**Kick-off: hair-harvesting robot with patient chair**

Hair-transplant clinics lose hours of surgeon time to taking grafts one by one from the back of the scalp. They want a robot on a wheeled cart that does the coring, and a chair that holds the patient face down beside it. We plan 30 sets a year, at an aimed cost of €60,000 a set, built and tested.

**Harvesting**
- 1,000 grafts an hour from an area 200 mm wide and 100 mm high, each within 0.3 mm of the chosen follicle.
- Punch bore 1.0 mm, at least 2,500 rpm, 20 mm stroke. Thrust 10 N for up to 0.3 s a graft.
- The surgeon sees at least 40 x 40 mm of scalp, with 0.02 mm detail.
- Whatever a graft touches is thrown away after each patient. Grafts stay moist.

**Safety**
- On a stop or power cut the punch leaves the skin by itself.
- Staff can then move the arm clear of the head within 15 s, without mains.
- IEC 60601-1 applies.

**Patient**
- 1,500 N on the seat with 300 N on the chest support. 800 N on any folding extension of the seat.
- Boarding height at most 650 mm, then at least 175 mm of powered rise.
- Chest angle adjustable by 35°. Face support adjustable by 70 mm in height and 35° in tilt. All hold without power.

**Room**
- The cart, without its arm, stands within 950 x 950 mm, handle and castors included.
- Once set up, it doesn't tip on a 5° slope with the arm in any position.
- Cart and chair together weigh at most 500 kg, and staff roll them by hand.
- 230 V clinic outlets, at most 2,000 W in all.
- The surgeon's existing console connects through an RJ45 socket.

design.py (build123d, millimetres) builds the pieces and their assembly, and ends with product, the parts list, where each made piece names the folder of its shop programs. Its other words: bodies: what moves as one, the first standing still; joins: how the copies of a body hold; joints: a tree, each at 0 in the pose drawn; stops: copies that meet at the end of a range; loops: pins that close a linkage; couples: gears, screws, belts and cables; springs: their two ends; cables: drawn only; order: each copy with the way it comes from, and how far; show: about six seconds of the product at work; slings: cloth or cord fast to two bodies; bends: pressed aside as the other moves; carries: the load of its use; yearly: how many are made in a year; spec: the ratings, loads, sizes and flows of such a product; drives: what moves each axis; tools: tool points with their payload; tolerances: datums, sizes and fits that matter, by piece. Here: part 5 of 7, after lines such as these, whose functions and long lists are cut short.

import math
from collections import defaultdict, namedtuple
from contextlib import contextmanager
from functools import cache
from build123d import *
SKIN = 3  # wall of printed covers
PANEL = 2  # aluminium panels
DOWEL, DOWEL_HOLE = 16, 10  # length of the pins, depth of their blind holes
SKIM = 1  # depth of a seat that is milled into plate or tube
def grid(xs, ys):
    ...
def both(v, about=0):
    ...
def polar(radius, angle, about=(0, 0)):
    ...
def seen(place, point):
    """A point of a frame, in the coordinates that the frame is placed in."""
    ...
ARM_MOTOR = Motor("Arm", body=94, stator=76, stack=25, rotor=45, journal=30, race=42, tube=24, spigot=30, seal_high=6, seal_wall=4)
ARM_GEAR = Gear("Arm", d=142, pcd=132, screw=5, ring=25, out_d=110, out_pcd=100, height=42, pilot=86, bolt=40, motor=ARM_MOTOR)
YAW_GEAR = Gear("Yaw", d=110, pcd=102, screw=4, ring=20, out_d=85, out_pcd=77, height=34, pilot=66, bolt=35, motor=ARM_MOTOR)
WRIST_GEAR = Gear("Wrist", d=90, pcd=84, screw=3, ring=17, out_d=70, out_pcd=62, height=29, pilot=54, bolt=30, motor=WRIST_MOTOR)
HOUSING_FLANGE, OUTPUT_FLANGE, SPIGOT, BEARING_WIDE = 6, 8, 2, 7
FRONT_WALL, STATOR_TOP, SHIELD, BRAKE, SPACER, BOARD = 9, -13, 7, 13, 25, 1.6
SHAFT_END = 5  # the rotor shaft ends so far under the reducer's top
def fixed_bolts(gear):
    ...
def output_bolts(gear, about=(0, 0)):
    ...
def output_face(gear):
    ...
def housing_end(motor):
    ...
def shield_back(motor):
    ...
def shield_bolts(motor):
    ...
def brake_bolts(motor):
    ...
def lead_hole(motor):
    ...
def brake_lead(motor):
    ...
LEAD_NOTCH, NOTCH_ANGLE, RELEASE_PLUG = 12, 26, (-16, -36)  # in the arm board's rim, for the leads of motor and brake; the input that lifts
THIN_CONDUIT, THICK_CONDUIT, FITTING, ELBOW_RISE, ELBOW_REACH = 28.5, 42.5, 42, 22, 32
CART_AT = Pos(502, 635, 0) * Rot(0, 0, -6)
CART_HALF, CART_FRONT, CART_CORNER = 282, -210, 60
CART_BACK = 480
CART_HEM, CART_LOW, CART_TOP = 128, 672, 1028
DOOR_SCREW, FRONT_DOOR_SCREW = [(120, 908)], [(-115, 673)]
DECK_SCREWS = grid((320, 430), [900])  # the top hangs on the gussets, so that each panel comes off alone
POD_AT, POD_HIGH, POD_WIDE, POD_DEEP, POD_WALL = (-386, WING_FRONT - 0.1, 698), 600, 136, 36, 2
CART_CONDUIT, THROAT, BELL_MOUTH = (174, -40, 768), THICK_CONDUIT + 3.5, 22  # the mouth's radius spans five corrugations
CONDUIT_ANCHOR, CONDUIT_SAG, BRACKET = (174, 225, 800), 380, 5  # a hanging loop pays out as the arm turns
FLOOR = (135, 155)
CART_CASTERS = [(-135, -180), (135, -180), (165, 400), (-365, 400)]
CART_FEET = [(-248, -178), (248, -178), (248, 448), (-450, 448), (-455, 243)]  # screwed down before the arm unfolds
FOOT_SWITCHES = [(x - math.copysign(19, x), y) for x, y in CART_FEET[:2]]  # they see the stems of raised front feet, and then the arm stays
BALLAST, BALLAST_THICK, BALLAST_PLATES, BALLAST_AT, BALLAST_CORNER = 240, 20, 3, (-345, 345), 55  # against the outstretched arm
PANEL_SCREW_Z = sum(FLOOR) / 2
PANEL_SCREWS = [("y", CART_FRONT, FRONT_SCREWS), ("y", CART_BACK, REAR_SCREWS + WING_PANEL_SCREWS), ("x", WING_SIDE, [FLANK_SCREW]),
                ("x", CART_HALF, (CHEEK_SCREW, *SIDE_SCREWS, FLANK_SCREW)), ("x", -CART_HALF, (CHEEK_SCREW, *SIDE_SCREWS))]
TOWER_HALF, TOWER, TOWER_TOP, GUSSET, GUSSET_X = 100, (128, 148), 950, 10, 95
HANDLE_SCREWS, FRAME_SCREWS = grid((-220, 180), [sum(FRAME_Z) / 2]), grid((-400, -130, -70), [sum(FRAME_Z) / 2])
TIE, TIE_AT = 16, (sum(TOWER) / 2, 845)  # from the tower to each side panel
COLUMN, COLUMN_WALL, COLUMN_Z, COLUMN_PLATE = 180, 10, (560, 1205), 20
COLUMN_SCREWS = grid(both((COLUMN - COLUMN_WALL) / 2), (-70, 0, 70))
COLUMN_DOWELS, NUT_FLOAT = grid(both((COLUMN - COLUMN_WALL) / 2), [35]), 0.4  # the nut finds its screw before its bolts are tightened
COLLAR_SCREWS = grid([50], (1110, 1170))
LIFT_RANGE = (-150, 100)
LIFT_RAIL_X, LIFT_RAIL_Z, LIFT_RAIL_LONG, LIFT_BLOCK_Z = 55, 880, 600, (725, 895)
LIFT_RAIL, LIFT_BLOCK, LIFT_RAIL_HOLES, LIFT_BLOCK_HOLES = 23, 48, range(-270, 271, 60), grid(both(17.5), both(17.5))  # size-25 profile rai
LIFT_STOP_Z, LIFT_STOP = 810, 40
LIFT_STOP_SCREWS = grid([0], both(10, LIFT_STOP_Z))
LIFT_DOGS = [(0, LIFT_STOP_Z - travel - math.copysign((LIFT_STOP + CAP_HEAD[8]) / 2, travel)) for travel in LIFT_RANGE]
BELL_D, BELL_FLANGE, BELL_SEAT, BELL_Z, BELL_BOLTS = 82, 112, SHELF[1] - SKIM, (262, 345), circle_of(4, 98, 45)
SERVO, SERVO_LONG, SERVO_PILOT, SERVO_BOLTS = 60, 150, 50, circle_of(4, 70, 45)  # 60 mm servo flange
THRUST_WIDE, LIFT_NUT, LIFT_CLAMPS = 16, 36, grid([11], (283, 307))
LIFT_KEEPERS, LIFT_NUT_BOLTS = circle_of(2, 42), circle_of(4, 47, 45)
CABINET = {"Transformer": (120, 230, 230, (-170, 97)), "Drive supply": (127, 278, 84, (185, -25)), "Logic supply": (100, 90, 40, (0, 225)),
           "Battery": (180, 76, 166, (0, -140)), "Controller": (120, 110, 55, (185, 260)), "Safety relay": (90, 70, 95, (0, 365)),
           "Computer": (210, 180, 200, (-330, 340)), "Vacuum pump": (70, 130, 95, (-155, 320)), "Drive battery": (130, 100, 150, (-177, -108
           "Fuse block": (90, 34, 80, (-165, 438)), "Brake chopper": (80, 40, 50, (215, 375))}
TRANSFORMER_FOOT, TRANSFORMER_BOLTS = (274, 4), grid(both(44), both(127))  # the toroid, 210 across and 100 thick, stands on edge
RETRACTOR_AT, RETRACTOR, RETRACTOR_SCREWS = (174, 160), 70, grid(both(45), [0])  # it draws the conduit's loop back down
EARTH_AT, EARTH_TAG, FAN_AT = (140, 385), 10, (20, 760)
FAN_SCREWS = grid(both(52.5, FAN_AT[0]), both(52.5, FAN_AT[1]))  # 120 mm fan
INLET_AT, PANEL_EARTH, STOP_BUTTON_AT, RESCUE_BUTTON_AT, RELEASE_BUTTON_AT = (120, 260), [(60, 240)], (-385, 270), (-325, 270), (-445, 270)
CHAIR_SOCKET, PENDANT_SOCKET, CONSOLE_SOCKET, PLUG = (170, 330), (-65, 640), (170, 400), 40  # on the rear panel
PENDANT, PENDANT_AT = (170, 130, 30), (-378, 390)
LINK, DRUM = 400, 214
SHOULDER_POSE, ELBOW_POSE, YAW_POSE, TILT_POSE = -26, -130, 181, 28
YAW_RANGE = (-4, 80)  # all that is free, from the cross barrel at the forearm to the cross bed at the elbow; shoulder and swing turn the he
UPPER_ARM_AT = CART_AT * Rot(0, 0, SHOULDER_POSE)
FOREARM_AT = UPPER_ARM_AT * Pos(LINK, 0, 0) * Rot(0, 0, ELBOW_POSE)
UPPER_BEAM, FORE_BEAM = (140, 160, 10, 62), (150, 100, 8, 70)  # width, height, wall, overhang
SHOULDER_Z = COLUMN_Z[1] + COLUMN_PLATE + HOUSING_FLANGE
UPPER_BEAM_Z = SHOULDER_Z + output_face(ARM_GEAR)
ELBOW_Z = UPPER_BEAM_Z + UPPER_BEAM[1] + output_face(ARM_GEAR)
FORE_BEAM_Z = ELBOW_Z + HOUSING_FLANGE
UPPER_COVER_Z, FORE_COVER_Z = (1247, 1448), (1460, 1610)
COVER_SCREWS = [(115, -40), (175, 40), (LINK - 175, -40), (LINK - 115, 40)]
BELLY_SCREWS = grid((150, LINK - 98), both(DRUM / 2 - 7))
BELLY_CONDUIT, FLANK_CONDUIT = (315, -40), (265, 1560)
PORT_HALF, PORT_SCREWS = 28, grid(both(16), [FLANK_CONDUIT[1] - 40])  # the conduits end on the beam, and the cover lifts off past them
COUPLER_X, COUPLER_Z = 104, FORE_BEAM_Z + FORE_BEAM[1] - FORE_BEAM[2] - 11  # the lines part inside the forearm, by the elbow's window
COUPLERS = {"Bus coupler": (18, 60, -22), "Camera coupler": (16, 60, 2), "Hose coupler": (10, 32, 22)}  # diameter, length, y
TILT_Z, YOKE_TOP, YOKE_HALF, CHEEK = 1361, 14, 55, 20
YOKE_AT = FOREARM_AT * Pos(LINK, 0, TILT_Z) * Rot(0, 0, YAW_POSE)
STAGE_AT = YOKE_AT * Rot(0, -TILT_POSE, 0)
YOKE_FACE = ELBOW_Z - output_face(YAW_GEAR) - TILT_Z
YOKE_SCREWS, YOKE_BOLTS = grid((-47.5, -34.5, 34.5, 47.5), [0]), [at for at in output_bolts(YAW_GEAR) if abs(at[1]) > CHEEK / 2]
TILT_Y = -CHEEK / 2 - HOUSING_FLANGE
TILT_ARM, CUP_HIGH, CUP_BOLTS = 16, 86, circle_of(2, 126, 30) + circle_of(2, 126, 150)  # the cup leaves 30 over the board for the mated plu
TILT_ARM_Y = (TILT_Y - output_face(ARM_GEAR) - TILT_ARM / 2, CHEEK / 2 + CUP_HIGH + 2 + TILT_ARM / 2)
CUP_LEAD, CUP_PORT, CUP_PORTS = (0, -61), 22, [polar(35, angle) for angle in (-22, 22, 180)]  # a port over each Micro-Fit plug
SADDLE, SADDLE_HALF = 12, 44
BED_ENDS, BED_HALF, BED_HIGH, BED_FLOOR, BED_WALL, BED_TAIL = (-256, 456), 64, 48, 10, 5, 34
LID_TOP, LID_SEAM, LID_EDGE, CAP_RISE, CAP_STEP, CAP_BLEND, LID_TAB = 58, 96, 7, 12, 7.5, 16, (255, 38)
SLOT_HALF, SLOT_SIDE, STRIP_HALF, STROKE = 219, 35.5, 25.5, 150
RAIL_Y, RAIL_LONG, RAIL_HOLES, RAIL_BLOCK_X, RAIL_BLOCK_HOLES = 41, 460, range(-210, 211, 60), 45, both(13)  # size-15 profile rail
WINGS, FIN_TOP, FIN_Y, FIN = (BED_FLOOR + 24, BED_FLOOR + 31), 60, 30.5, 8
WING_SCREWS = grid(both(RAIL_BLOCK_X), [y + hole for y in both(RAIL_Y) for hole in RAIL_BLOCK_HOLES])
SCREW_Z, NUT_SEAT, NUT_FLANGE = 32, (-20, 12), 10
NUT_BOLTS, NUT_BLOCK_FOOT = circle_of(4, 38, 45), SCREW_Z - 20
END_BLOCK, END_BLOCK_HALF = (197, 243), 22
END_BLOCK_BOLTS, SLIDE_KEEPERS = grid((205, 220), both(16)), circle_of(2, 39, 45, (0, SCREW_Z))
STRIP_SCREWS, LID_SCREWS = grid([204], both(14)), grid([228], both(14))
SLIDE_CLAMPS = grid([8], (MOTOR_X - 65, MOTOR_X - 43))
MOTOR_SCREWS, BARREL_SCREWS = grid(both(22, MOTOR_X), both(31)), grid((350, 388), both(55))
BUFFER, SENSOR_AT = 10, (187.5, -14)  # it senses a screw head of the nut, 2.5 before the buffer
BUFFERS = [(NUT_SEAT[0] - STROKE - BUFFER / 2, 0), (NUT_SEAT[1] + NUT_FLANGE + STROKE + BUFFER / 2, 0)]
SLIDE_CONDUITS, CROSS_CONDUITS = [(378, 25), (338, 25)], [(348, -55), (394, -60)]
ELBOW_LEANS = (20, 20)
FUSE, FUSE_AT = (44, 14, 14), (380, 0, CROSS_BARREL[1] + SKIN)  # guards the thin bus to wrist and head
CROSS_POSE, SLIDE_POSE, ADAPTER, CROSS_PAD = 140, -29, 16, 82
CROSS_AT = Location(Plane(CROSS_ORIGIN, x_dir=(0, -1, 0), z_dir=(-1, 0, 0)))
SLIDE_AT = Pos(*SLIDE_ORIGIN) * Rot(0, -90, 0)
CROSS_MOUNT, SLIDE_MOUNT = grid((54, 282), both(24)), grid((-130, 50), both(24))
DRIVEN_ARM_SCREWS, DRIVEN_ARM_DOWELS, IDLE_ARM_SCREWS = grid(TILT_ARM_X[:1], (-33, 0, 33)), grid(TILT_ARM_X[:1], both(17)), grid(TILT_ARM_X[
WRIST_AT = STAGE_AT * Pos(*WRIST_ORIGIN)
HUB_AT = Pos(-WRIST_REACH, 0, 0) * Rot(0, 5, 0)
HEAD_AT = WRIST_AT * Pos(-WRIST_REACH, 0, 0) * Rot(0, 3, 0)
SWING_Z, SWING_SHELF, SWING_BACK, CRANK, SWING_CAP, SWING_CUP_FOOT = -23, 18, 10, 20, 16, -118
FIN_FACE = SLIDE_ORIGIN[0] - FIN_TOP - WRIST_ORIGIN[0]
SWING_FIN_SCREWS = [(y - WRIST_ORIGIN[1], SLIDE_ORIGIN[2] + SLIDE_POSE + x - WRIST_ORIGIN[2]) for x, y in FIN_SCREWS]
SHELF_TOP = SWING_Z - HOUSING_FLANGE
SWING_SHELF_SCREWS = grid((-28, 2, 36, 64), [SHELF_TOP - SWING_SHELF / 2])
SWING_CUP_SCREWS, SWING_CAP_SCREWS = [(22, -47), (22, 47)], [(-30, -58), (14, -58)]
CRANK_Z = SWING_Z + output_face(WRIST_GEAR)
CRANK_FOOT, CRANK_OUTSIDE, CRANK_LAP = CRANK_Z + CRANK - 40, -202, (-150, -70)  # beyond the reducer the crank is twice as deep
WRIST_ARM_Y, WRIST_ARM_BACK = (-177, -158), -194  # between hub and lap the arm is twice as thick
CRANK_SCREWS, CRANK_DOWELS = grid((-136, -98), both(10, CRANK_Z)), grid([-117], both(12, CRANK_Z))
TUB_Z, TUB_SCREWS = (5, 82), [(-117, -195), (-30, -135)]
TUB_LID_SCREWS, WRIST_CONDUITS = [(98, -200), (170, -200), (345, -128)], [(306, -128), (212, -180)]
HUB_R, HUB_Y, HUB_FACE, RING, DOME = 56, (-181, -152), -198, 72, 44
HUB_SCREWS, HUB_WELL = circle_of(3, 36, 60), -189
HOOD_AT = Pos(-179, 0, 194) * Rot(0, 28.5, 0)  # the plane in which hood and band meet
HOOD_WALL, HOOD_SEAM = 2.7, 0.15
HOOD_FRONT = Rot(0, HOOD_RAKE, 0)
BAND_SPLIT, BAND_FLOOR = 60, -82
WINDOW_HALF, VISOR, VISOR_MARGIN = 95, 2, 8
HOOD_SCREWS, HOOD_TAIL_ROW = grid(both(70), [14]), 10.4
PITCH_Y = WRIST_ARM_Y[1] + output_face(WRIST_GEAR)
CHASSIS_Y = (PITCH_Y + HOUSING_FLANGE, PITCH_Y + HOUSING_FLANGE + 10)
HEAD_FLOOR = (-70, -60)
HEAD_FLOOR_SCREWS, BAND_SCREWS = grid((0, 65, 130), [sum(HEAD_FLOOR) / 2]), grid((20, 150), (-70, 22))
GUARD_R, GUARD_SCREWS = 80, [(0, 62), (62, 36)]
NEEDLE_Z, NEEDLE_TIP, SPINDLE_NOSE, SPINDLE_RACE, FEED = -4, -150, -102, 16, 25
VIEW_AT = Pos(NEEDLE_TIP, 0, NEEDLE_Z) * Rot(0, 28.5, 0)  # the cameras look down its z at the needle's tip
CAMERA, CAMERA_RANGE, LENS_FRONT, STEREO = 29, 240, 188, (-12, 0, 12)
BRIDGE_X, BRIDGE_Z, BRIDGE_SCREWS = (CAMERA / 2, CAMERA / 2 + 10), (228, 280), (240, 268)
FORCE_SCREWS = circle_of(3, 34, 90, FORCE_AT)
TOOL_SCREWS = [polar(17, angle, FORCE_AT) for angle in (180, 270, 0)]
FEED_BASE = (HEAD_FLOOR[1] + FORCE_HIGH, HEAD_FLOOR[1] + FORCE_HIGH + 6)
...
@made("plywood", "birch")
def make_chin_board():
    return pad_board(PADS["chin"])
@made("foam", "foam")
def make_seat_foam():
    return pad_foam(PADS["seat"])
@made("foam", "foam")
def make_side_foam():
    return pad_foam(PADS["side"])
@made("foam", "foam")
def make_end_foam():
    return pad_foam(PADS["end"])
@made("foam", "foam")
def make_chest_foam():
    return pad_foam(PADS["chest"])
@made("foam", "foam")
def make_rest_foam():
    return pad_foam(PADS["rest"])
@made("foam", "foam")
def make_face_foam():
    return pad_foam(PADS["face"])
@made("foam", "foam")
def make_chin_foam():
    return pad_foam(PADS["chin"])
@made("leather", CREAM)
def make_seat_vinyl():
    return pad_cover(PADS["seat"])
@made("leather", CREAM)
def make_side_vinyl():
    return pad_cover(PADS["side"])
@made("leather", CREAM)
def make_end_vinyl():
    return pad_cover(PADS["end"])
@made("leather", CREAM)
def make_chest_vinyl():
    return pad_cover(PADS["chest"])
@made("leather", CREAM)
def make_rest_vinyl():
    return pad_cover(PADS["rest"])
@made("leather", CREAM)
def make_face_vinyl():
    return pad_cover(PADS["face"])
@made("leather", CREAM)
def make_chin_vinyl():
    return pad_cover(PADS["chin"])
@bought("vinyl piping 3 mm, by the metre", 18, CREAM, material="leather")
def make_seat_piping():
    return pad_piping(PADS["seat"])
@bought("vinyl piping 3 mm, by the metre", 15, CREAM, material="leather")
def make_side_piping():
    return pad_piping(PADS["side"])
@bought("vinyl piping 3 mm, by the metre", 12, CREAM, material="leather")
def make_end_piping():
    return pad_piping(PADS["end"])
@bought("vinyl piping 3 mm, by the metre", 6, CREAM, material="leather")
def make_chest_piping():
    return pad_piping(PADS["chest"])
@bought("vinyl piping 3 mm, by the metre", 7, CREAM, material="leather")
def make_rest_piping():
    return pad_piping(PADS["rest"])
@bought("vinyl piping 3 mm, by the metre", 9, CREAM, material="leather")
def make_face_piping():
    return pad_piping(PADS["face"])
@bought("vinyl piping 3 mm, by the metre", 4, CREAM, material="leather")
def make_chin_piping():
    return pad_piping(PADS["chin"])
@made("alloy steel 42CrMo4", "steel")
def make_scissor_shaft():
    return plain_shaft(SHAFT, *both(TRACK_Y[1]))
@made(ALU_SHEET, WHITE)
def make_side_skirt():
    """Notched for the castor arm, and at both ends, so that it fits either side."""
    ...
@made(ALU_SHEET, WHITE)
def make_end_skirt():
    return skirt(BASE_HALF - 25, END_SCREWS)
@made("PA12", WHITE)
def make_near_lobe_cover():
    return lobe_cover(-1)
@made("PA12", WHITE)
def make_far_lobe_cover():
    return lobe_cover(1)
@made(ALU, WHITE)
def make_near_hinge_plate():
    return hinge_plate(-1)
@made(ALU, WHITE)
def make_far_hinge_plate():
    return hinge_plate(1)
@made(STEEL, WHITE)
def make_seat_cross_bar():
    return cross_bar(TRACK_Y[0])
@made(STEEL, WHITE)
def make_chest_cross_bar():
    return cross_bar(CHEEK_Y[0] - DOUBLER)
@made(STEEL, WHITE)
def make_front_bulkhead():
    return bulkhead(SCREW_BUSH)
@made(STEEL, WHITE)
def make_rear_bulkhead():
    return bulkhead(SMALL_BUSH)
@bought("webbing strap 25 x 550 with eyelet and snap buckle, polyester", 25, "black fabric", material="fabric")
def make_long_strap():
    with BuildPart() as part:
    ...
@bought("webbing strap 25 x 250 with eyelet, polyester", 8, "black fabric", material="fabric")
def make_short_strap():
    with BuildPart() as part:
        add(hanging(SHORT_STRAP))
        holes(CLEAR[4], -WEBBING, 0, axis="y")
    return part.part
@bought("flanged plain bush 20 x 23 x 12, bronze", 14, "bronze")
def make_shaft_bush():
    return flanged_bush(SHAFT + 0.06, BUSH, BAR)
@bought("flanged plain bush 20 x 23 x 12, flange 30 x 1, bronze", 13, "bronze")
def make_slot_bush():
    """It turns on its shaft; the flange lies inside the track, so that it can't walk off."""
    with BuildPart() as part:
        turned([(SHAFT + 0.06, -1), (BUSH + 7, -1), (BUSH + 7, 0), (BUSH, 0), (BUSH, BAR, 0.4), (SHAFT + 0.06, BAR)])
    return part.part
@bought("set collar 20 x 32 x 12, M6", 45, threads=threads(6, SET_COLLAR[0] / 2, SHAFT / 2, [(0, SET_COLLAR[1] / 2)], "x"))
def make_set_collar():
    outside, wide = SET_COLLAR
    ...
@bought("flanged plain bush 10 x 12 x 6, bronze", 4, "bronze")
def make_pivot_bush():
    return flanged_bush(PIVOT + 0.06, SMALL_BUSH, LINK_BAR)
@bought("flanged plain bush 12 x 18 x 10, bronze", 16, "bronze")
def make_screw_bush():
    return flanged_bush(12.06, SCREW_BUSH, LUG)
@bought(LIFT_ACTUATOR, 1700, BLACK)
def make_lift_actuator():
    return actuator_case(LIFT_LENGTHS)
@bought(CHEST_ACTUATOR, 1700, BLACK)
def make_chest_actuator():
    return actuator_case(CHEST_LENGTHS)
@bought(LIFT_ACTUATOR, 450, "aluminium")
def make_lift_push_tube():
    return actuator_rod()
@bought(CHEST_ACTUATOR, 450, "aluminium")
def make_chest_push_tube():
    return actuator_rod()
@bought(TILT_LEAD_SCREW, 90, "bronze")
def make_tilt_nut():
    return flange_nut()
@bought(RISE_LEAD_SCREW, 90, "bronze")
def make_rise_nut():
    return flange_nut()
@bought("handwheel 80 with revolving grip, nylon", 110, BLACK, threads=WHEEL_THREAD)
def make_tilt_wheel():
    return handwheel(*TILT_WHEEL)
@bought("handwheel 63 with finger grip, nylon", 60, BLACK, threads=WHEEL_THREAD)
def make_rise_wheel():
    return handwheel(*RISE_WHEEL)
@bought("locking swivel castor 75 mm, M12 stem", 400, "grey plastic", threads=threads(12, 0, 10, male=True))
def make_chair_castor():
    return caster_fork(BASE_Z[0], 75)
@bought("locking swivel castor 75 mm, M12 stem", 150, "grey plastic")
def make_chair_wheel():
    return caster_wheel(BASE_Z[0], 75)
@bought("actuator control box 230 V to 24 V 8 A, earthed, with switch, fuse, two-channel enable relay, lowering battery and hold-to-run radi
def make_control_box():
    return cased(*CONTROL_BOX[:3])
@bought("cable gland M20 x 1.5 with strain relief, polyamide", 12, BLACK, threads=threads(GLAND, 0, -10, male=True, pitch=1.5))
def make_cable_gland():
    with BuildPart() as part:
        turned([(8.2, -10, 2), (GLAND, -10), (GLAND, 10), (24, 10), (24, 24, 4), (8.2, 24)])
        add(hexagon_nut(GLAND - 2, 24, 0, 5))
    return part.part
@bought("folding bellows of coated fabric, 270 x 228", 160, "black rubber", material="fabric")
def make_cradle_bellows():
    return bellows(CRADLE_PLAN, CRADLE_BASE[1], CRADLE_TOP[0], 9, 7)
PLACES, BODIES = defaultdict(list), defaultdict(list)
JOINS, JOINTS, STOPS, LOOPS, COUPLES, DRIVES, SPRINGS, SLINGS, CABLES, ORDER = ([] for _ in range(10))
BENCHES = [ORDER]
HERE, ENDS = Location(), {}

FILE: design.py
class Fitter:
    """Fits pieces to one body, in the coordinates of one frame and in the order of assembly."""

    def __init__(self, frame, body):
        self.frame, self.body = frame, body

    def at(self, place=HERE, body=None):
        return Fitter(self.frame * place, body or self.body)

    def point(self, *point):
        return seen(self.frame, point)

    def way(self, way):
        return tuple(Vector(self.point(*WAYS.get(way, way))) - self.frame.position)

    def via(self, point, way):
        """A point of a cable, and the way it runs there."""
        return [self.body, self.point(*point), self.way(way)]

    def run(self, *points):
        """Points that a cable passes smoothly."""
        return [[self.body, self.point(*point), None] for point in points]

    def copy(self, piece, place=HERE):
        PLACES[piece].append(self.frame * place)
        BODIES[self.body].append(f"{piece}-{len(PLACES[piece])}")
        return BODIES[self.body][-1]

    def step(self, copies, way, travel=60):
        """way: where the copies come from, or a list of moves from their place outward."""
        moves = {"path": [self.way(move) for move in way]} if isinstance(way, list) else {"from": self.way(way), "travel": travel}
        BENCHES[-1].append({"put": list(copies), **moves})
        return copies

    def put(self, piece, way, *places, travel=60, **joins):
        copies = self.step([self.copy(piece, place) for place in places or [HERE]], way, travel)
        for how, others in joins.items():
            JOINS.extend([copy, other, how] for copy in copies for other in ([others] if isinstance(others, str) else others))
        return copies if len(copies) > 1 else copies[0]

    def screws(self, size, length, way, level, at, kind="Cap", then=None):
        """Threads in metal get medium threadlocker. then: the further moves of screws that go in one by one, round a corner."""
        name, places = screw_name(kind, size, length), [facing(way, spot(way[1], level, p)) for p in at]
        if then is None:
            return self.put(name, way, *places, travel=length + 10)
        return [self.put(name, [tuple(Vector(WAYS[way]) * (length + 0.5)), *then], place) for place in places]

    def dowels(self, size, way, level, at, into):
        """Pins across the joint face at that level, pressed into the piece behind it."""
        name = f"Dowel {size}x{DOWEL}"
        PIECES[name] = {"bought": f"ISO2338 {size}x{DOWEL}"}
        return self.put(name, way, *[facing(way, spot(way[1], level, p)) * Pos(0, 0, -DOWEL / 2) for p in at], travel=DOWEL + 10, press=into)

    def unit(self, fixed, moving, body, way, place=HERE, travel=60):
        """The two parts of a bought unit, the second on another body."""
        return self.step([self.copy(fixed, place), self.at(body=body).copy(moving, place)], way, travel)

    @contextmanager
    def aside(self, name, way, travel=100):
        BENCHES.append([])
        yield
        steps = BENCHES.pop()
        BENCHES[-1].append({"group": name, "steps": steps})
        self.step(["@" + name], way, travel)

    def joint(self, name, kind, moves, axis, limits=None, at=(0, 0, 0), **more):
        JOINTS.append({"name": name, "type": kind, "on": self.body, "moves": moves, "at": self.point(*at), "axis": self.way(axis), **({"range": limits} if limits else {}), **more})


def join(first, second, how):
    JOINS.append([first, second, how])


def stop(joint, value, first, second):
    STOPS.append({"joint": joint, "at": value, "between": [first, second]})


def drive(joint, by, rated, peak, speed, brake=True):
    DRIVES.append({"joint": joint, "by": by, "rated": rated, "peak": peak, "speed": speed, "brake": brake})


def geared(follows, leader, ratio, between, **more):
    COUPLES.append({"follows": follows, "drive": leader, "ratio": ratio, "between": between, **more})


def cable(diameter, *through, finish="black rubber"):
    points, course = [Vector(point) for _, point, _ in through], []
    for k, (body, point, way) in enumerate(through):
        heading = Vector(way) if way else (points[k] - points[k - 1]).normalized() + (points[k + 1] - points[k]).normalized()
        course.append([body, point, tuple(heading.normalized())])
    CABLES.append({"d": diameter, "finish": finish, "through": course})


def backward(course):
    return [[body, point, way and tuple(-Vector(way))] for body, point, way in course[::-1]]


def placed(shape, piece):
    return [place * shape for place in PLACES[piece]]


def fit_rotary(fixed, name, gear, output, limits, rated, peak, speed, rides=False, cabled=True, **more):
    """Builds a joint on the bench, and bolts it to its link; rides: that link is the one that moves; cabled: lines run through its tube."""
    ENDS[name] = fixed, gear
    motor, size, kind, turns = gear.motor, gear.name, gear.motor.name, name + " rotor"
    spinning, back = fixed.at(body=turns), shield_back(motor)
    with fixed.aside(name + " joint", "+z", 100):
        housing = fixed.put(size + " housing", "+z")
        front = fixed.unit(kind + " bearing outer", kind + " bearing inner", turns, "-z", Pos(0, 0, -FRONT_WALL))
        windings = fixed.put(kind + " stator", "-z", glue=housing)
        with fixed.aside(turns, "-z", 110):
            shaft = spinning.put(size + " rotor shaft", "+z", press=front[1])
            magnets = spinning.put(kind + " rotor", "-z", glue=shaft)
            spinning.put(kind + " tube bush", "-z", glue=shaft)
        with fixed.aside(name + " shield", "-z", 50):
            shield = fixed.put(kind + " bearing shield", "+z")
            fixed.put("Lead bush", "+z", Pos(*lead_hole(motor), back), glue=shield)
            rear = fixed.unit(kind + " bearing outer", kind + " bearing inner", turns, "+z", Pos(0, 0, housing_end(motor) + SPIGOT - BEARING_WIDE))
        fixed.put("Board spacer", "-z", *[facing("-z", (*at, back)) for at in shield_bolts(motor)])
        disc = fixed.unit(kind + " brake", kind + " brake disc", turns, "-z")[1]
        fixed.screws(3, 20, "-z", back - BRAKE, brake_bolts(motor))
        spinning.put(kind + " motor encoder", "-z", glue=shaft)
        fixed.put(kind + " shaft seal", "+z", press=housing)
        reducer = fixed.step([fixed.copy(size + " flexspline"), output.copy(size + " circular spline"), spinning.copy(size + " wave generator")], "+z")
        with fixed.aside(name + " output", "+z", 140):
            flange = output.put(size + " output flange", "+z")
            tube = output.put(size + " cable tube", "-z", glue=flange)
            output.put(kind + " tube seal", "-z", Pos(0, 0, gear.height - SHAFT_END), travel=130, press=tube)
        output.put(kind + " output encoder", "-z", glue=tube)
        fixed.put(kind + " driver board", "-z", facing("-z", (0, 0, back - SPACER)))
        fixed.screws(3, 6, "-z", back - SPACER - BOARD, shield_bolts(motor))
        if cabled:
            for way, end in zip(("-z", "+z"), tube_ends(gear)):
                output.put(kind + " cable bush", way, facing(way, (0, 0, end)), travel=12, glue=tube)
    fixed.screws(gear.screw, gear.bolt, "+z", gear.ring, fixed_bolts(gear))
    join(front[0], housing, "glue")
    join(rear[0], shield, "glue")
    for pair in ((rear[1], shaft), (disc, shaft), (reducer[2], shaft)):
        join(*pair, "press")
    parent, child = (output, fixed) if rides else (fixed, output)
    parent.joint(name, "hinge", child.body, "-z" if rides else "+z", limits, (0, 0, gear.ring / 2), **more)
    fixed.joint(turns, "hinge", turns, "+z", at=(0, 0, STATOR_TOP))
    geared(turns, name, 101, [reducer[2], reducer[1]], unit=True)
    drive(name, [windings, magnets], rated, peak, speed)
    phases, coil, face = lead_hole(motor), (0, -brake_lead(motor)[1]), back - SPACER
    for diameter, at, start, turn, corner in ((4, phases, housing_end(motor) + 5, -2, []), (2, coil, back - BRAKE, 3, [polar(35, 52)])):
        ends = fixed.via((*at, start), "-z"), fixed.via((*at, face), "-z")
        if motor is ARM_MOTOR:
            notch = polar(motor.body / 2 - 3, NOTCH_ANGLE + turn)
            ends = (ends[0], fixed.via((*at, back - BRAKE - 1), "-z"), *fixed.run(*[(*p, face + 7) for p in corner]), fixed.via((*notch, face), "-z"),
                    *fixed.run(*[(*p, face - 14) for p in corner or [polar(38, 12)]]), fixed.via((*at, face - BOARD), "+z"))
        cable(diameter, *ends)


def bolt_on(output, gear, plate, length):
    output.screws(gear.screw, length, "+z", output_face(gear) + plate, output_bolts(gear))


def fit_hub(on, piece, way, screws, shafts, travel=60):
    with on.aside(f"{piece} {len(PLACES[piece]) + 1}".lower(), way, travel):
        hub = on.put(piece, "+z", clamp=shafts)
        on.screws(3, 8, "+y", 3, screws)
    return hub


def fit_conduit_end(on, size, place, wall, way="-z"):
    """Gives the fitter whose origin is the fitting's seat."""
    end = on.at(place)
    end.put(size + " fitting", "+z")
    end.put(size + " locknut", way, Pos(0, 0, -wall), travel=12)
    return end


def fit_panel_unit(on, piece, place, wall):
    on.at(place).put(piece, "+z")
    on.at(place).put("Stop button nut", "-z", Pos(0, 0, -wall), travel=40)


def fit_cart():
    cart = Fitter(CART_AT, "floor")
    floor = cart.put("Cart floor", "+z")
    tower = cart.put("Tower", "+z", weld=floor)
    gussets = cart.put("Tower gusset", "+y", *[Pos(x, 0, 0) for x in both(GUSSET_X)], weld=[floor, tower])
    cart.put("Frame rail", "+y", weld=gussets)
    cart.put("Frame tie", "+z", *[Pos(0, *TIE_AT) * Rot(0, 0, turn) for turn in (0, 180)], weld=tower)
    legs = cart.put("Shelf leg", "+z", *[Pos(x, 0, 0) for x in both(GUSSET_X)], weld=floor)
    cart.put("Drive shelf", "+z", weld=[tower, *legs])
    for at in CART_CASTERS:
        cart.unit("Cart castor", "Cart wheel", "floor", "-z", Pos(*at, FLOOR[0]) * Rot(0, 0, 90 if at[1] > 0 else -90))
    cart.put("Foot locknut", "-z", *[Pos(*at, FLOOR[0]) for at in CART_FEET])
    cart.put("Levelling foot", "-z", *[Pos(*at) for at in CART_FEET])
    below = floor
    for k in range(BALLAST_PLATES):
        below = cart.put("Ballast plate", "+z", Pos(0, 0, FLOOR[1] + k * BALLAST_THICK), weld=below)
    cart.put("Conduit bracket", "+x", weld=gussets[1])
    ENDS["cart"] = fit_conduit_end(cart, "Thick", facing("-z", CONDUIT_ANCHOR), BRACKET)
    for name, (*_, at) in CABINET.items():
        cart.put(name, "+z", Pos(*at, stand(name)))
        size, length, ear = (8, 16, TRANSFORMER_FOOT[1]) if name == "Transformer" else (5, 10, 3)
        cart.screws(size, length, "+z", stand(name) + ear, ears(name), then=[(0, 0, 100), (300, 0, 0)] if name == "Controller" else None)
    reel = cart.at(Pos(*RETRACTOR_AT, FLOOR[1]))
    reel.put("Retractor", "+z")
    reel.screws(5, 10, "+z", 3, RETRACTOR_SCREWS)
    cart.put("Limit switch", "+z", *[Pos(*at, FLOOR[1]) for at in FOOT_SWITCHES])
    cart.screws(3, 12, "+z", FLOOR[1] + 6, FOOT_SWITCHES)
    cart.put("Earth lug", "+z", Pos(*EARTH_AT, FLOOR[1]))
    cart.screws(5, 10, "+z", FLOOR[1] + 1, [EARTH_AT])

    column, turning = cart.at(body="column"), cart.at(body="lift screw")
    foot = COLUMN_Z[0] - COLUMN_PLATE
    with cart.aside("lift drive", "+z", 200):
        bell = cart.put("Bell housing", "+z")
        outer, inner = cart.unit("Lift bearing outer", "Lift bearing inner", "lift screw", "+z", Pos(0, 0, BELL_Z[1] - THRUST_WIDE))
        cart.screws(5, 8, "+z", BELL_Z[1], LIFT_KEEPERS, "Button")
        screw, nut = cart.step([turning.copy("Lift screw"), column.copy("Lift nut", Pos(0, 0, foot))], "+z")
        turning.put("Lift locknut", "-z", Pos(0, 0, BELL_Z[1] - THRUST_WIDE - 8), travel=80)
        turning.put("Lift key", [(0, 6, 0), (0, 0, -60)])
        with cart.aside("lift motor", "-z", 70):
            motor = cart.unit("Lift motor", "Lift motor shaft", "lift screw", "-z")
            fit_hub(turning, "Lift coupling", "+z", LIFT_CLAMPS, [screw, motor[1]])
        cart.screws(5, 16, "-z", BELL_Z[0] - 7, SERVO_BOLTS)
    cart.screws(6, 20, "+z", BELL_Z[1], BELL_BOLTS)
    join(outer, bell, "glue")
    column.put("Column foot", "+z", Pos(0, 0, foot), travel=210)
    column.screws(6, 25, "-z", foot - NUT_FLANGE, LIFT_NUT_BOLTS, then=[])
    with cart.aside("column", "+z", 420):
        tube = column.put("Column", "+z")
        for way, end in zip(("-z", "+z"), COLUMN_Z):
            column.dowels(5, way, end, COLUMN_DOWELS, tube)
        for x in both(LIFT_RAIL_X):
            guide = column.at(Location(Plane((x, COLUMN / 2 - SKIM, LIFT_RAIL_Z), x_dir=(0, 0, 1), z_dir=(0, 1, 0))))
            guide.put("Lift rail", "+z")
            guide.screws(6, 25, "+z", 13, grid(LIFT_RAIL_HOLES, [0]))
            guide.at(body="floor").put("Lift block", "-x", *[Pos(z - LIFT_RAIL_Z, 0, 0) for z in LIFT_BLOCK_Z], travel=420)
        lower_dog = column.screws(8, 10, "+y", COLUMN / 2, LIFT_DOGS[1:])
    column.screws(6, 35, "-z", foot, COLUMN_SCREWS)
    cart.screws(6, 25, "+y", TOWER[1], tower_screws())
    block_ = cart.put("Lift stop", "+z", travel=430)
    cart.screws(6, 30, "+y", TOWER[1], LIFT_STOP_SCREWS)
    dogs = column.screws(8, 10, "+y", COLUMN / 2, LIFT_DOGS[:1]), lower_dog
    column.put("Column head", "+z", Pos(0, 0, COLUMN_Z[1]))
    column.screws(6, 35, "+z", COLUMN_Z[1] + COLUMN_PLATE, COLUMN_SCREWS)
    cart.joint("lift", "slide", "column", "+z", LIFT_RANGE, (0, COLUMN / 2 + 15, LIFT_STOP_Z))
    cart.joint("lift screw", "hinge", "lift screw", "+z", at=(0, 0, BELL_Z[1]))
    geared("lift screw", "lift", -360 / 5, [screw, nut], unit=True)
    drive("lift", motor, 2000, 4300, 20)
    for value, dog in zip(LIFT_RANGE, dogs):
        stop("lift", value, dog, block_)


def fit_cart_covers():
    cart = Fitter(CART_AT, "floor")
    decks, wells = [], []
    for name, way, side in (("Right", "+x", 1), ("Left", "-x", -1)):
        with cart.aside(name.lower() + " top", way, 300):
            wells.append(cart.put(name + " well", "+z"))
            decks.append(cart.put(name + " deck", "+z", travel=120, glue=wells[-1]))
        cart.screws(5, 16, way, side * (GUSSET_X + GUSSET / 2 + 8), DECK_SCREWS, "Button")
    for pair in (decks, wells):
        join(*pair, "glue")
    downhill = [(0, -60, -62), (0, -400, 0)]
    with cart.aside("front rims", downhill):
        channel = cart.put("Column channel", "+z", glue=wells)
        for name, way, well in zip(("Right", "Left"), ("+x", "-x"), wells):
            cart.put(name + " front rim", way, glue=[channel, well])
    for way, side, shift in (("+x", 1, 0), ("-x", -1, PANEL - 2 * CART_HALF)):
        cart.put("Side panel", way, Pos(shift, 0, 0))
        cart.screws(2.9, 9.5, way, side * CART_HALF, DOOR_SCREW, "Tapping")
        cart.screws(5, 10, way, side * CART_HALF, [TIE_AT], "Button")
    with cart.aside("rear shell", "+y", 400):
        cart.put("Rear panel", "+z")
        cart.put("Mains inlet", "+y", Pos(INLET_AT[0], CART_BACK, INLET_AT[1]))
        cart.screws(3, 8, "-y", CART_BACK - PANEL, grid(both(20, INLET_AT[0]), [INLET_AT[1]]), "Button")
        cart.screws(5, 10, "+y", CART_BACK, PANEL_EARTH, "Button")
        ENDS["panel earth"] = stud = cart.at(facing("-y", spot("y", CART_BACK - PANEL, *PANEL_EARTH)))
        stud.put("Earth lug", "+z", travel=15)
        stud.put("Earth nut", "+z", Pos(0, 0, 1), travel=15)
        cart.put("Cart fan", "-y", Pos(0, CART_BACK - PANEL, 0))
        cart.screws(4, 12, "+y", CART_BACK, FAN_SCREWS, "Button")
        for piece, at in (("Link socket", CHAIR_SOCKET), ("Link socket", PENDANT_SOCKET), ("Console socket", CONSOLE_SOCKET)):
            fit_panel_unit(cart, piece, facing("+y", spot("y", CART_BACK, at)), PANEL)
    with cart.aside("wing shell", "-x", 450):
        wing = cart.put("Wing panel", "+z")
        cart.put("Wing pod", "-y", facing("-y", POD_AT), glue=wing)
        cart.put("Status display", "-x", glue=wing)
        cap = cart.put("Wing cap", "+z", travel=90, glue=wing)
        for piece, at in (("Stop button", STOP_BUTTON_AT), ("Rescue button", RESCUE_BUTTON_AT), ("Release button", RELEASE_BUTTON_AT)):
            fit_panel_unit(cart, piece, Pos(*at, CART_TOP), SKIN)
    cart.put("Front panel", downhill)  # the door to both batteries and the foot switches
    for way, side in (("+x", 1), ("-x", -1)):
        cart.screws(2.9, 9.5, way, side * CART_HALF, FRONT_DOOR_SCREW, "Tapping")
    for axis, face, places in PANEL_SCREWS:
        cart.screws(5, 10, ("+" if face > 0 else "-") + axis, face, grid(places, [PANEL_SCREW_Z]), "Button")
    cart.screws(5, 10, "+y", CART_BACK, FRAME_SCREWS, "Button")
    cart.put("Push handle", "+y", Pos(0, CART_BACK, 0))
    cart.screws(8, 20, "+y", CART_BACK + 8, HANDLE_SCREWS, then=[(0, 70, 0)])
    cart.put("Pendant", "+z", Pos(*PENDANT_AT, CART_TOP), rests=cap)


def fit_links():
    upper, fore, yoke, stage = Fitter(UPPER_ARM_AT, "upper arm"), Fitter(FOREARM_AT, "forearm"), Fitter(YOKE_AT, "yoke"), Fitter(STAGE_AT, "cross bed")
    fit_rotary(Fitter(CART_AT * Pos(0, 0, SHOULDER_Z), "column"), "shoulder", ARM_GEAR, upper.at(Pos(0, 0, SHOULDER_Z)), (-154, 26), 150, 400, 30)
    upper.put("Upper arm beam", "+z", Pos(0, 0, UPPER_BEAM_Z))
    bolt_on(upper.at(Pos(0, 0, SHOULDER_Z)), ARM_GEAR, UPPER_BEAM[2], 25)
    upper.put("Shoulder cover", "+z", travel=220)
    upper.put("Lower elbow cover", "+z", travel=220)
    upper.screws(4, 16, "+z", UPPER_COVER_Z[1], COVER_SCREWS, "Countersunk")
    elbow, yaw = upper.at(facing("-z", (LINK, 0, ELBOW_Z))), yoke.at(facing("-z", (0, 0, ELBOW_Z - TILT_Z)))
    with fore.aside("forearm", "+z"):
        tube = fore.put("Forearm beam", "+z", Pos(0, 0, FORE_BEAM_Z))
        for piece in COUPLERS:
            fore.put(piece, [(0, 0, -5), (-80, 0, 0), (0, 0, 60)], Pos(COUPLER_X, 0, COUPLER_Z), glue=tube)
        fit_rotary(fore.at(facing("-z", (0, 0, ELBOW_Z))), "elbow", ARM_GEAR, elbow, (-20, 280), 150, 400, 30, rides=True)  # its lines lie loose, and untwisted when the arm is straight
        fit_rotary(fore.at(facing("-z", (LINK, 0, ELBOW_Z))), "yaw", YAW_GEAR, yaw, YAW_RANGE, 87, 204, 30, after={"lift": LIFT_RANGE[1], "elbow": -ELBOW_POSE})
        fore.put("Forearm belly", "-z", Pos(0, 0, FORE_COVER_Z[0]))
        fore.put("Upper elbow cover", "+z", travel=170)
        for name, size, turn in (("forearm back", "Thin", 180), ("forearm flank", "Thick", 0)):
            port = fore.at(Pos(FLANK_CONDUIT[0], 0, 0) * Rot(0, 0, turn))
            with port.aside(name + " port", "+y"):
                port.put(size + " port", "+y")
                ENDS[name] = fit_conduit_end(port, size, facing("+y", (0, DRUM / 2, FLANK_CONDUIT[1])), SKIN)
            port.screws(4, 40, "+y", DRUM / 2, PORT_SCREWS, "Countersunk")
        fore.put("Yaw cover", "+z", travel=170)
        fore.screws(4, 20, "+z", FORE_COVER_Z[1], COVER_SCREWS, "Countersunk")
        fore.screws(2.9, 9.5, "-z", FORE_COVER_Z[0] - PANEL, BELLY_SCREWS, "Tapping")
        with yoke.aside("yoke", "-z"):
            yoke.put("Yoke cheek", "+z")
            yoke.put("Yoke plate", "+z")
            yoke.screws(6, 16, "+z", YOKE_FACE - 7, YOKE_SCREWS)
        yaw.screws(YAW_GEAR.screw, 25, "+z", output_face(YAW_GEAR) + YOKE_TOP - 5, YOKE_BOLTS)
        tilt = stage.at(facing("-y", (0, TILT_Y, 0)))
        fit_rotary(yoke.at(facing("-y", (0, TILT_Y, 0)) * Rot(0, 0, 180)), "tilt", ARM_GEAR, tilt, (-28, 62), 150, 400, 20, cabled=False, after={"lift": LIFT_RANGE[1], "elbow": 90})
        cup = yoke.at(facing("+y", (0, CHEEK / 2, 0)))
        stub = cup.put("Tilt cup", "+z", travel=80)
        cup.put("Cable bush", "+z", *[Pos(*at, CUP_HIGH - 5.5) for at in CUP_PORTS[:2]], travel=10, glue=stub)
        cup.screws(5, 16, "+z", 6, CUP_BOLTS)
        driven = stage.put("Driven tilt arm", "-y", Pos(0, TILT_ARM_Y[0], 0))
        bolt_on(tilt, ARM_GEAR, TILT_ARM, 35)
        with stage.aside("idle tilt arm", "+y"):
            idle = stage.put("Idle tilt arm", "+y", Pos(0, TILT_ARM_Y[1], 0))
            outer, _ = stage.unit("Arm bearing outer", "Arm bearing inner", "yoke", "-y", facing("+y", (0, TILT_ARM_Y[1] - TILT_ARM / 2, 0)))
        join(outer, idle, "glue")  # the inner ring floats on its journal, between shoulder and plug
        cup.put("Blanking plug", "+z", Pos(0, 0, CUP_HIGH + 10), travel=20, press=stub)
    bolt_on(elbow, ARM_GEAR, UPPER_BEAM[2], 25)
    with upper.aside("belly", [(0, 0, -10), (600, 0, 0)]):
        upper.put("Upper arm belly", "+z", Pos(0, 0, UPPER_COVER_Z[0]))
        ENDS["belly"] = fit_conduit_end(upper, "Thick", facing("-z", (*BELLY_CONDUIT, UPPER_COVER_Z[0] - PANEL)), PANEL)
    upper.screws(2.9, 9.5, "-z", UPPER_COVER_Z[0] - PANEL, BELLY_SCREWS, "Tapping", [])
    column = Fitter(CART_AT, "column")
    column.put("Column collar", "-y", travel=200)
    for way, side in (("-x", -1), ("+x", 1)):
        column.screws(4, 12, way, side * (COLUMN / 2 + 4), COLLAR_SCREWS)

    stage.put("Saddle", "-x", CROSS_AT)
    stage.at(CROSS_AT).dowels(4, "+z", -SADDLE, DRIVEN_ARM_DOWELS, driven)
    stage.at(CROSS_AT).screws(6, 20, "+z", -7, DRIVEN_ARM_SCREWS + IDLE_ARM_SCREWS)


def fit_slide(on, name, moves, pose):
    """Builds a slide in its bed, which is in place."""
    carriage, turns = on.at(Pos(pose, 0, 0), moves), name + " screw"
    turning, along = on.at(facing("+x", (0, 0, SCREW_Z)), turns), on.at(facing("+x", (0, 0, SCREW_Z)))
    for y in both(RAIL_Y):
        on.put("Slide rail", "+z", Pos(0, y, BED_FLOOR))
        on.screws(4, 16, "+z", BED_FLOOR + 7, grid(RAIL_HOLES, [y]))
        for x in both(RAIL_BLOCK_X):
            carriage.put("Slide block", [(RAIL_LONG / 2 + 30 - pose - x, 0, 0), (0, 0, 60)], Pos(x, y, BED_FLOOR))
    buffers = on.put("Buffer", "+z", *[Pos(*at, BED_FLOOR) for at in BUFFERS])
    on.put("Limit switch", "+z", Pos(*SENSOR_AT, BED_FLOOR))
    on.screws(3, 12, "+z", BED_FLOOR + 6, [SENSOR_AT])
    with on.aside(name + " spindle", "+z"):
        carriage.put("Carriage", "+z")
        screw, nut = on.step([turning.copy("Slide screw"), carriage.copy("Slide nut", facing("-x", (NUT_SEAT[1], 0, SCREW_Z)))], "+x", 420)
        carriage.screws(5, 20, "+x", NUT_SEAT[1] + NUT_FLANGE, [(y, SCREW_Z + z) for y, z in NUT_BOLTS])
        with on.aside(name + " thrust block", "+x", 150):
            head = on.put("Thrust block", "+z")
            thrust = along.unit("Thrust bearing outer", "Thrust bearing inner", turns, "+z", Pos(0, 0, END_BLOCK[1] - THRUST_WIDE))
            on.screws(5, 8, "+x", END_BLOCK[1], SLIDE_KEEPERS, "Button")
        turning.put("Slide locknut", "+z", Pos(0, 0, END_BLOCK[1]), travel=100)
        with on.aside(name + " tail block", "-x", 30):
            tail = on.put("Tail block", "+z", Rot(0, 0, 180))
            loose = along.unit("Tail bearing outer", "Tail bearing inner", turns, "+z", Pos(0, 0, -END_BLOCK[0] - 8))
    on.screws(5, 12, "-z", 6, END_BLOCK_BOLTS + at_tail(END_BLOCK_BOLTS))
    carriage.screws(4, 12, "+z", WINGS[1], WING_SCREWS)
    with on.aside(name + " motor", [(16, 0, 0), (0, 0, -70)]):
        motor = on.unit("Slide motor", "Slide motor shaft", turns, "+z")
        fit_hub(turning, "Slide coupling", "-z", SLIDE_CLAMPS, [screw, motor[1]])
    on.screws(4, 12, "-z", -6, MOTOR_SCREWS)
    join(thrust[0], head, "glue")
    join(loose[0], tail, "glue")
    join(loose[1], screw, "press")
    limits = (-STROKE - pose, STROKE - pose)
    on.joint(name, "slide", moves, "+x", limits, (pose, 0, BED_FLOOR + 10))
    on.joint(turns, "hinge", turns, "+x", at=(END_BLOCK[1], 0, SCREW_Z))
    geared(turns, name, -360 / 5, [screw, nut], unit=True)
    drive(name, motor, 600, 1800, 80)
    stop(name, limits[0], f"Carriage-{len(PLACES['Carriage'])}", buffers[0])
    stop(name, limits[1], nut, buffers[1])


def close_slide(on, lid):
    on.put("Tail lid", "+z")
    on.put(lid, "+z")
    on.put("Cover strip", "+z")
    on.screws(3, 8, "+z", LID_TOP, STRIP_SCREWS + LID_SCREWS + at_tail(STRIP_SCREWS + LID_SCREWS), "Countersunk")
    for way, side in (("-y", -1), ("+y", 1)):
        on.screws(2.9, 13, way, side * BED_HALF, [LID_TAB], "Tapping")


def fit_slides():
    cross, slide = Fitter(STAGE_AT * CROSS_AT, "cross bed"), Fitter(STAGE_AT * SLIDE_AT, "slide bed")
    with cross.aside("cross slide", "+z"):
        cross.put("Cross bed", "+z")
        fit_slide(cross, "cross", "slide bed", CROSS_POSE)
        with cross.aside("cross barrel", "-z", 150):
            cross.put("Wrist fuse", "+z", Pos(*FUSE_AT), travel=260, glue=cross.put("Cross barrel", "+z"))
            for name, at in zip(("barrel in", "barrel out"), CROSS_CONDUITS):
                ENDS[name] = fit_conduit_end(cross, "Thin", facing("+y", spot("y", CROSS_PAD, at)), SKIN, [(0, 0, -70), (0, -130, 0)])
        cross.screws(2.9, 19, "+z", BED_FLOOR, BARREL_SCREWS, "Tapping")
        close_slide(cross, "Cross lid")
    cross.screws(6, 20, "-z", -SADDLE, CROSS_MOUNT)
    slide.put("Slide adapter", "+z")
    slide.screws(4, 20, "+z", -5, adapter_screws())
    with slide.aside("inclined slide", "+z"):
        slide.put("Slide bed", "+z")
        for name, at, lean in zip(("slide in", "slide out"), SLIDE_CONDUITS, ELBOW_LEANS):
            elbow = slide.at(facing("-y", spot("y", -BED_HALF, at)) * Rot(0, 0, lean - 90))
            elbow.put("Elbow fitting", "+z")
            ENDS[name] = elbow.at(facing("+x", (ELBOW_REACH - FITTING, 0, ELBOW_RISE)))
        fit_slide(slide, "slide", "carriage", SLIDE_POSE)
        slide.put("Slide barrel", "-z", travel=120)
        slide.screws(2.9, 19, "+z", BED_FLOOR, BARREL_SCREWS, "Tapping")
        close_slide(slide, "Slide lid")
    slide.screws(6, 25, "-z", -ADAPTER, SLIDE_MOUNT, then=[])

def fit_wrist():
    carriage, wrist = Fitter(WRIST_AT, "carriage"), Fitter(WRIST_AT, "wrist")
    with carriage.aside("swing bracket", "-x"):
        carriage.put("Swing back", "+z")
        carriage.put("Swing shelf", "-x")
        carriage.screws(6, 16, "+x", FIN_FACE - 7, SWING_SHELF_SCREWS)
    carriage.screws(4, 16, "-x", FIN_FACE - SWING_BACK + 5, SWING_FIN_SCREWS)
    swing = wrist.at(Pos(0, 0, SWING_Z))
    fit_rotary(carriage.at(Pos(0, 0, SWING_Z)), "swing", WRIST_GEAR, swing, (-66, 54), 40, 107, 45)  # from the hood to the wrist arm at the slide
    carriage.put("Swing cup", "-z")
    carriage.screws(3, 10, "-z", SHELF_TOP - SWING_SHELF - SKIN, SWING_CUP_SCREWS)
    crank = wrist.put("Wrist crank", "+z")
    bolt_on(swing, WRIST_GEAR, CRANK - 4, 30)
    hub = wrist.at(HUB_AT)
    hub.put("Wrist arm", "+y")
    wrist.dowels(6, "+y", WRIST_ARM_Y[0], CRANK_DOWELS, crank)
    wrist.screws(8, 25, "+y", WRIST_ARM_Y[1] - 9, CRANK_SCREWS)
    wrist.put("Wrist cover", "-z", HUB_AT, travel=150)
    wrist.screws(3, 12, "-z", CRANK_FOOT - 4, TUB_SCREWS)
    wrist.put("Swing cap", "+z")
    wrist.screws(3, 12, "+z", CRANK_Z + CRANK + 4, SWING_CAP_SCREWS)
    with hub.aside("wrist lid", "+z"):
        hub.put("Wrist lid", "+z", Pos(0, 0, TUB_Z[1]))
        for name, size, at in zip(("wrist thin", "wrist thick"), ("Thin", "Thick"), WRIST_CONDUITS):
            ENDS[name] = fit_conduit_end(hub, size, Pos(*at, TUB_Z[1] + PANEL) * Rot(0, 0, -60), PANEL)
    hub.screws(2.9, 9.5, "+z", TUB_Z[1] + PANEL, TUB_LID_SCREWS, "Tapping")


def fit_needle_unit(head):
    sled, spindle, pinion = (head.at(body=body) for body in ("sled", "spindle", "pinion"))
    axis, motor_axis = (facing("+x", (0, 0, z)) for z in (NEEDLE_Z, SPIN_MOTOR_Z))
    head.put("Feed base", "+z")
    head.put("Feed rail", "+z", Pos(0, 0, FEED_BASE[1]))
    head.screws(3, 8, "+z", FEED_BASE[1] + 3, FEED_RAIL_HOLES)
    runner = sled.put("Feed block", "-x", Pos(FEED_BLOCK_X, 0, FEED_BASE[1]), travel=80)
    dogs = head.put("Feed buffer", "+z", *[Pos(*at, FEED_BASE[1]) for at in FEED_DOGS], travel=16)
    with head.aside("needle carriage", "+z"):
        body = sled.put("Needle carriage", "+z")
        with head.aside("spindle", "-x", 70):  # each bearing is pressed on by its inner ring; the outer rings slide into the carriage
            quill = spindle.put("Spindle", "+z", axis)
            front = sled.unit("Spindle bearing outer", "Spindle bearing inner", "spindle", "+x", axis * Pos(0, 0, SPINDLE_BOSS[0]))
            spindle.put("Inner spacer", "+x", axis)
            sled.put("Bearing spacer", "+x", axis)
            rear = sled.unit("Spindle bearing outer", "Spindle bearing inner", "spindle", "+x", axis * Pos(0, 0, SPINDLE_BOSS[1] - 5))
        sled.screws(3, 4, "+z", NEEDLE_Z + 12, SLED_SET_SCREWS[:1], "Set")
        motor = sled.unit("Spin motor", "Spin motor shaft", "pinion", "-x", motor_axis)
        sled.screws(2, 6, "+x", SPIN_MOTOR_FACE + 3, [(y, SPIN_MOTOR_Z) for y, _ in SPIN_MOTOR_SCREWS])
        sled.put("Cable tie", "-x", travel=30, tie=motor[0])
        gears = []
        for on, piece, place, shaft, length in ((spindle, "Spin gear", axis, 4, 6), (pinion, "Spin pinion", motor_axis * Rot(0, 0, 180 / PINION_TEETH), 1, 4)):
            gears.append(on.put(piece, [(16, 0, 0), (0, 0, 50)], place))
            on.at(place).screws(3, length, "+y", shaft + length, [(0, GEAR_X[1] + 3.5)], "Set")
    sled.screws(3, 8, "+z", SLED_Z[1], FEED_BLOCK_SCREWS)
    with head.aside("feed motor", "+x"):
        rod = sled.put("Feed rod", "+z")
        spring = head.put("Return spring", "-x", facing("+x", (FEED_MOTOR_X[1], 0, FEED_MOTOR_Z)), travel=160)
        coil = head.put("Feed motor", "-x", travel=110)
    head.screws(3, 12, "-z", FEED_BASE[0], FEED_MOTOR_SCREWS)
    sled.screws(4, 12, "-x", SLED_BACK[0], [(0, FEED_MOTOR_Z)])
    for outer, inner in (front, rear):
        join(outer, body, "glue")
        join(inner, quill, "press")
    head.joint("feed", "slide", "sled", "-x", (0, FEED), (FEED_BLOCK_X, 0, FEED_BASE[1] + 5))
    sled.joint("spin", "hinge", "spindle", "+x", at=(sum(SPINDLE_BOSS) / 2, 0, NEEDLE_Z))
    sled.joint("spin motor", "hinge", "pinion", "+x", at=(SPIN_MOTOR_FACE, 0, SPIN_MOTOR_Z))
    geared("spin motor", "spin", -WHEEL_TEETH / PINION_TEETH, gears[::-1])
    drive("feed", [coil, rod], 10.4, 28, 1000, brake=False)
    drive("spin", motor, 0.03, 0.1, 18000, brake=False)
    for value, dog in zip((0, FEED), dogs):
        stop("feed", value, runner, dog)
    SPRINGS.append({"copy": spring, "from": ["head", head.point(FEED_MOTOR_X[1], 0, FEED_MOTOR_Z)], "to": ["sled", head.point(FEED_MOTOR_X[1] + RETURN_SPRING["fitted_length"], 0, FEED_MOTOR_Z)]})


def fit_head():
    head, hub = Fitter(HEAD_AT, "head"), Fitter(WRIST_AT * HUB_AT, "wrist")
    pitch = hub.at(facing("-y", (0, PITCH_Y, 0)))
    with head.aside("head", "+y", 30):
        head.put("Head chassis", "+z")
        head.dowels(6, "-y", CHASSIS_Y[1], HEAD_FLOOR_DOWELS, head.put("Head floor", "+y"))
        head.screws(5, 20, "-y", CHASSIS_Y[0], HEAD_FLOOR_SCREWS)
        fit_rotary(head.at(facing("-y", (0, PITCH_Y, 0))), "pitch", WRIST_GEAR, pitch, (-65, 35), 40, 107, 45, rides=True)
        head.put("Pitch guard", "-y")
        head.screws(2.9, 19, "+y", CHASSIS_Y[1], GUARD_SCREWS, "Tapping")
        head.put("Force sensor", "+z")
        valve = head.put("Suction valve", "+y")
        head.screws(3, 12, "+y", CHASSIS_Y[1] + 4, VALVE_SCREWS)
        head.put("Camera switch", "+y", SWITCH_AT)
        head.at(SWITCH_AT).screws(3, 8, "+z", 2, SWITCH_SCREWS)
        head.screws(3, 16, "-z", HEAD_FLOOR[0], FORCE_SCREWS)
        head.put("Board spacer", "+z", *[Pos(*at, HEAD_FLOOR[1]) for at in needle_driver_posts()])
        head.put("Needle driver board", "+z", *[Pos(*at, HEAD_FLOOR[1] + SPACER) for at in NEEDLE_DRIVERS])
        head.screws(3, 6, "+z", HEAD_FLOOR[1] + SPACER + BOARD, needle_driver_posts())
        with head.aside("needle unit", "+z"):
            fit_needle_unit(head)
        head.screws(3, 12, "+z", FEED_BASE[1], TOOL_SCREWS)
        view = head.at(VIEW_AT)
        with view.aside("cameras", "+y"):
            bridge = view.put("Camera bridge", "+z")
            for angle in STEREO:
                sight = view.at(Rot(angle, 0, 0))
                sight.put("Camera" if angle else "Depth camera", "-x")
                if angle:
                    sight.put("Ring lamp", "-z", clamp=sight.put("Lens", "-z"))
            view.screws(3, 16, "+x", BRIDGE_X[1], camera_screws())
        head.dowels(4, "-y", CHASSIS_Y[1], bridge_end(BRIDGE_DOWELS), bridge)
        head.screws(5, 20, "-y", CHASSIS_Y[0], bridge_end(BRIDGE_SCREWS))
    bolt_on(pitch, WRIST_GEAR, WRIST_ARM_Y[1] - WRIST_ARM_Y[0] - 4, 30)

    front = head.at(HOOD_AT * HOOD_FRONT)
    with head.aside("front band", "-x", 260):
        tub = head.put("Front band", "+z")
        front.put("Threaded insert", "-x", *[facing("-x", (HOOD_WALL, *at)) for at in HOOD_SCREWS], press=tub)  # knurled, and melted in
    head.put("Rear band", "-z", travel=170)
    head.screws(4, 20, "-z", BAND_FLOOR, BAND_SCREWS, "Countersunk")
    with head.at(HOOD_AT).aside("hood", [(0, 0, 24), (-130, 0, 200)]):
        front.put("Visor", "-x", glue=head.at(HOOD_AT).put("Hood", "+z"))
    front.screws(3, 8, "-x", -VISOR, HOOD_SCREWS, "Button")
    head.at(HOOD_AT * hood_tail()).screws(2.9, 9.5, "+z", 0, CENTRE, "Tapping")
    needle = head.at(facing("+x", (0, 0, NEEDLE_Z)), "spindle")
    sled = head.at(body="sled")
    sled.put("Union case", [(21, 0, 0), (0, 0, 60), (-140, 0, 0)], facing("+x", (0, 0, NEEDLE_Z)))
    sled.put("Thumb screw", "+z", Pos(*SLED_SET_SCREWS[1], NEEDLE_Z + SPINDLE_RACE / 2 + 6), travel=12)
    nose, punch, _ = needle.step([needle.copy(piece) for piece in ("Collet nose", "Punch", "Graft tube")], "-z", GRAFT_TUBE_END - SPINDLE_NOSE + 5)
    join(punch, nose, "crimp")
    head.put("Graft trap", "-x", facing("+x", (0, *TRAP_AXIS)), travel=100, press=valve)

    outside = hub.at(facing("-y"))
    cover = outside.put("Hub cover", "+z")
    outside.put("Ring light board", "+z", Pos(0, 0, -HUB_WELL))
    outside.screws(3, 20, "+z", BOARD - HUB_WELL, HUB_SCREWS)
    ring = outside.put("Diffuser", "+z", Pos(0, 0, -HUB_FACE - 3), glue=cover)  # on tape that peels off for service
    outside.put("Hub cap", "+z", Pos(0, 0, -HUB_FACE - 3), glue=ring)


def conduit_way(first, second, *points):
    return [ENDS[first].via((0, 0, FITTING - 12), "+z"), *points, ENDS[second].via((0, 0, FITTING - 12), "-z")]


def fit_conduits():
    upper, fore, cart = Fitter(UPPER_ARM_AT, "upper arm"), Fitter(FOREARM_AT, "forearm"), Fitter(CART_AT, "floor")
    cross, slide, wrist = (Fitter(STAGE_AT, body) for body in ("cross bed", "slide bed", "wrist"))
    (x, front, top), back = CART_CONDUIT, CONDUIT_ANCHOR[1]
    bend = CONDUIT_SAG + (back - front) / 2
    store = [cart.via((x, back, bend), "-z"), cart.via((x, (front + back) / 2, CONDUIT_SAG), "-y"), *[cart.via((x, front, z), "+z") for z in (bend, top - 40, top + FITTING)]]
    # Arch and thick conduit are 700 and 1320 long; with slides, tilt and swing at their worst ends they need 670 and 1170.
    reserve = cross.run((248, -245, 59), (324, -218, -67), (264, -206, -159), (111, -290, -137))
    ways = {
        "cart": conduit_way("cart", "belly", *store, *cart.run((212, -62, 893), (298, -140, 978)), *upper.run((352, -52, 1090))),
        "forearm": conduit_way("forearm back", "slide in", *fore.run((220, -230, 1570), (110, -225, 1595), (55, -125, 1635), (120, -10, 1665)), *cross.run((290, -22, 215), (180, -31, 290)), *slide.run((49, -59, 392), (-75, -82, 463))),
        "loop": conduit_way("slide out", "barrel in", *slide.run((-51, -124, 500), (36, -148, 491), (102, -170, 423)), *cross.run((97, -176, 329), (26, -165, 249))),
        "arch": conduit_way("barrel out", "wrist thin", *cross.run((-86, -212, 234), (-150, -242, 260)), *slide.run((-207, -291, 240)), *wrist.run((-268, -336, 232), (-325, -355, 277), (-354, -314, 333), (-356, -239, 333), (-344, -189, 277))),
        "thick": conduit_way("forearm flank", "wrist thick", *reserve, *cross.run((-51, -319, -20), (-178, -318, 103)), *wrist.run((-277, -303, 196), (-349, -264, 252), (-402, -244, 255))),
    }
    for name, way in ways.items():
        cable(THICK_CONDUIT if name in ("cart", "thick") else THIN_CONDUIT, *way, finish="white corrugated plastic")
    reel, clip = (*RETRACTOR_AT, FLOOR[1] + RETRACTOR + 5), (x, (front + back) / 2, CONDUIT_SAG - THICK_CONDUIT / 2)
    cable(2, cart.via(reel, "+z"), cart.via(clip, "+z"), finish="stainless steel")
    return ways


SIDES = (("-y", -1), ("+y", 1))


def fit_pad(on, kind, place, travel=60):
    pad, sizes = on.at(place), PADS[kind.lower()]
    with pad.aside(f"{kind} pad {len(PLACES[kind + ' board']) + 1}".lower(), "+z", travel):
        board = pad.put(kind + " board", "+z")
        if sizes.hole == T_NUT:
            pad.put("Tee nut", "+z", *[Pos(*at, PLY) for at in sizes.screws], press=board)
        foam = pad.put(kind + " foam", "+z", glue=board)
        cover = pad.put(kind + " vinyl", "+z", travel=80, glue=[board, foam])
        pad.put(kind + " piping", "+z", sew=cover)


def fit_lugs(on, place, foot):
    on.at(place).put("Clevis lug", "+z", *[Pos(0, y, 0) for y in both(EYE / 2 + 1 + LUG / 2)], weld=foot)


def fit_pin(on, eye, way="-y"):
    on.put("Clevis pin", way, facing("+y", spot("y", 0, eye)), travel=56)
    on.at(facing("+y", spot("y", EYE / 2 + 1.2 + LUG, eye))).put("Retaining clip", "-x", travel=20)


def fit_actuator(on, pushes, name, kind, eyes, lengths, force, speed):
    long = math.dist(*eyes)
    lean = math.degrees(math.atan2(eyes[1][0] - eyes[0][0], eyes[1][1] - eyes[0][1]))
    case = on.at(Pos(*spot("y", 0, eyes[0])) * Rot(0, lean, 0), name + " actuator")
    parts = case.step([case.copy(kind + " actuator"), case.at(body=name + " tube").copy(kind + " push tube", Pos(0, 0, long))], "+z", 40)
    fit_pin(on, eyes[0])
    limits = [length - long for length in lengths]
    on.joint(name + " actuator", "hinge", case.body, "+y", at=spot("y", 0, eyes[0]))
    case.joint(name, "slide", name + " tube", "+z", limits, (0, 0, ACTUATOR_TUBE - 40), after={"lift": LIFT_RANGE[1]})
    LOOPS.append({"between": [name + " tube", pushes.body], "at": spot("y", 0, eyes[1]), "axis": WAYS["+y"]})
    drive(name, parts, force, force, speed)  # its brake is the self-locking worm
    for value in limits:
        stop(name, value, *parts[::-1])
    return case


def scissor_frames():
    return [Fitter(Pos(SCISSOR_X, 0, z) * Rot(0, side * SCISSOR_ANGLES[0], 0), name + " scissor") for name, z, side in zip(("outer", "inner"), SCISSOR_Z, (-1, 1))]
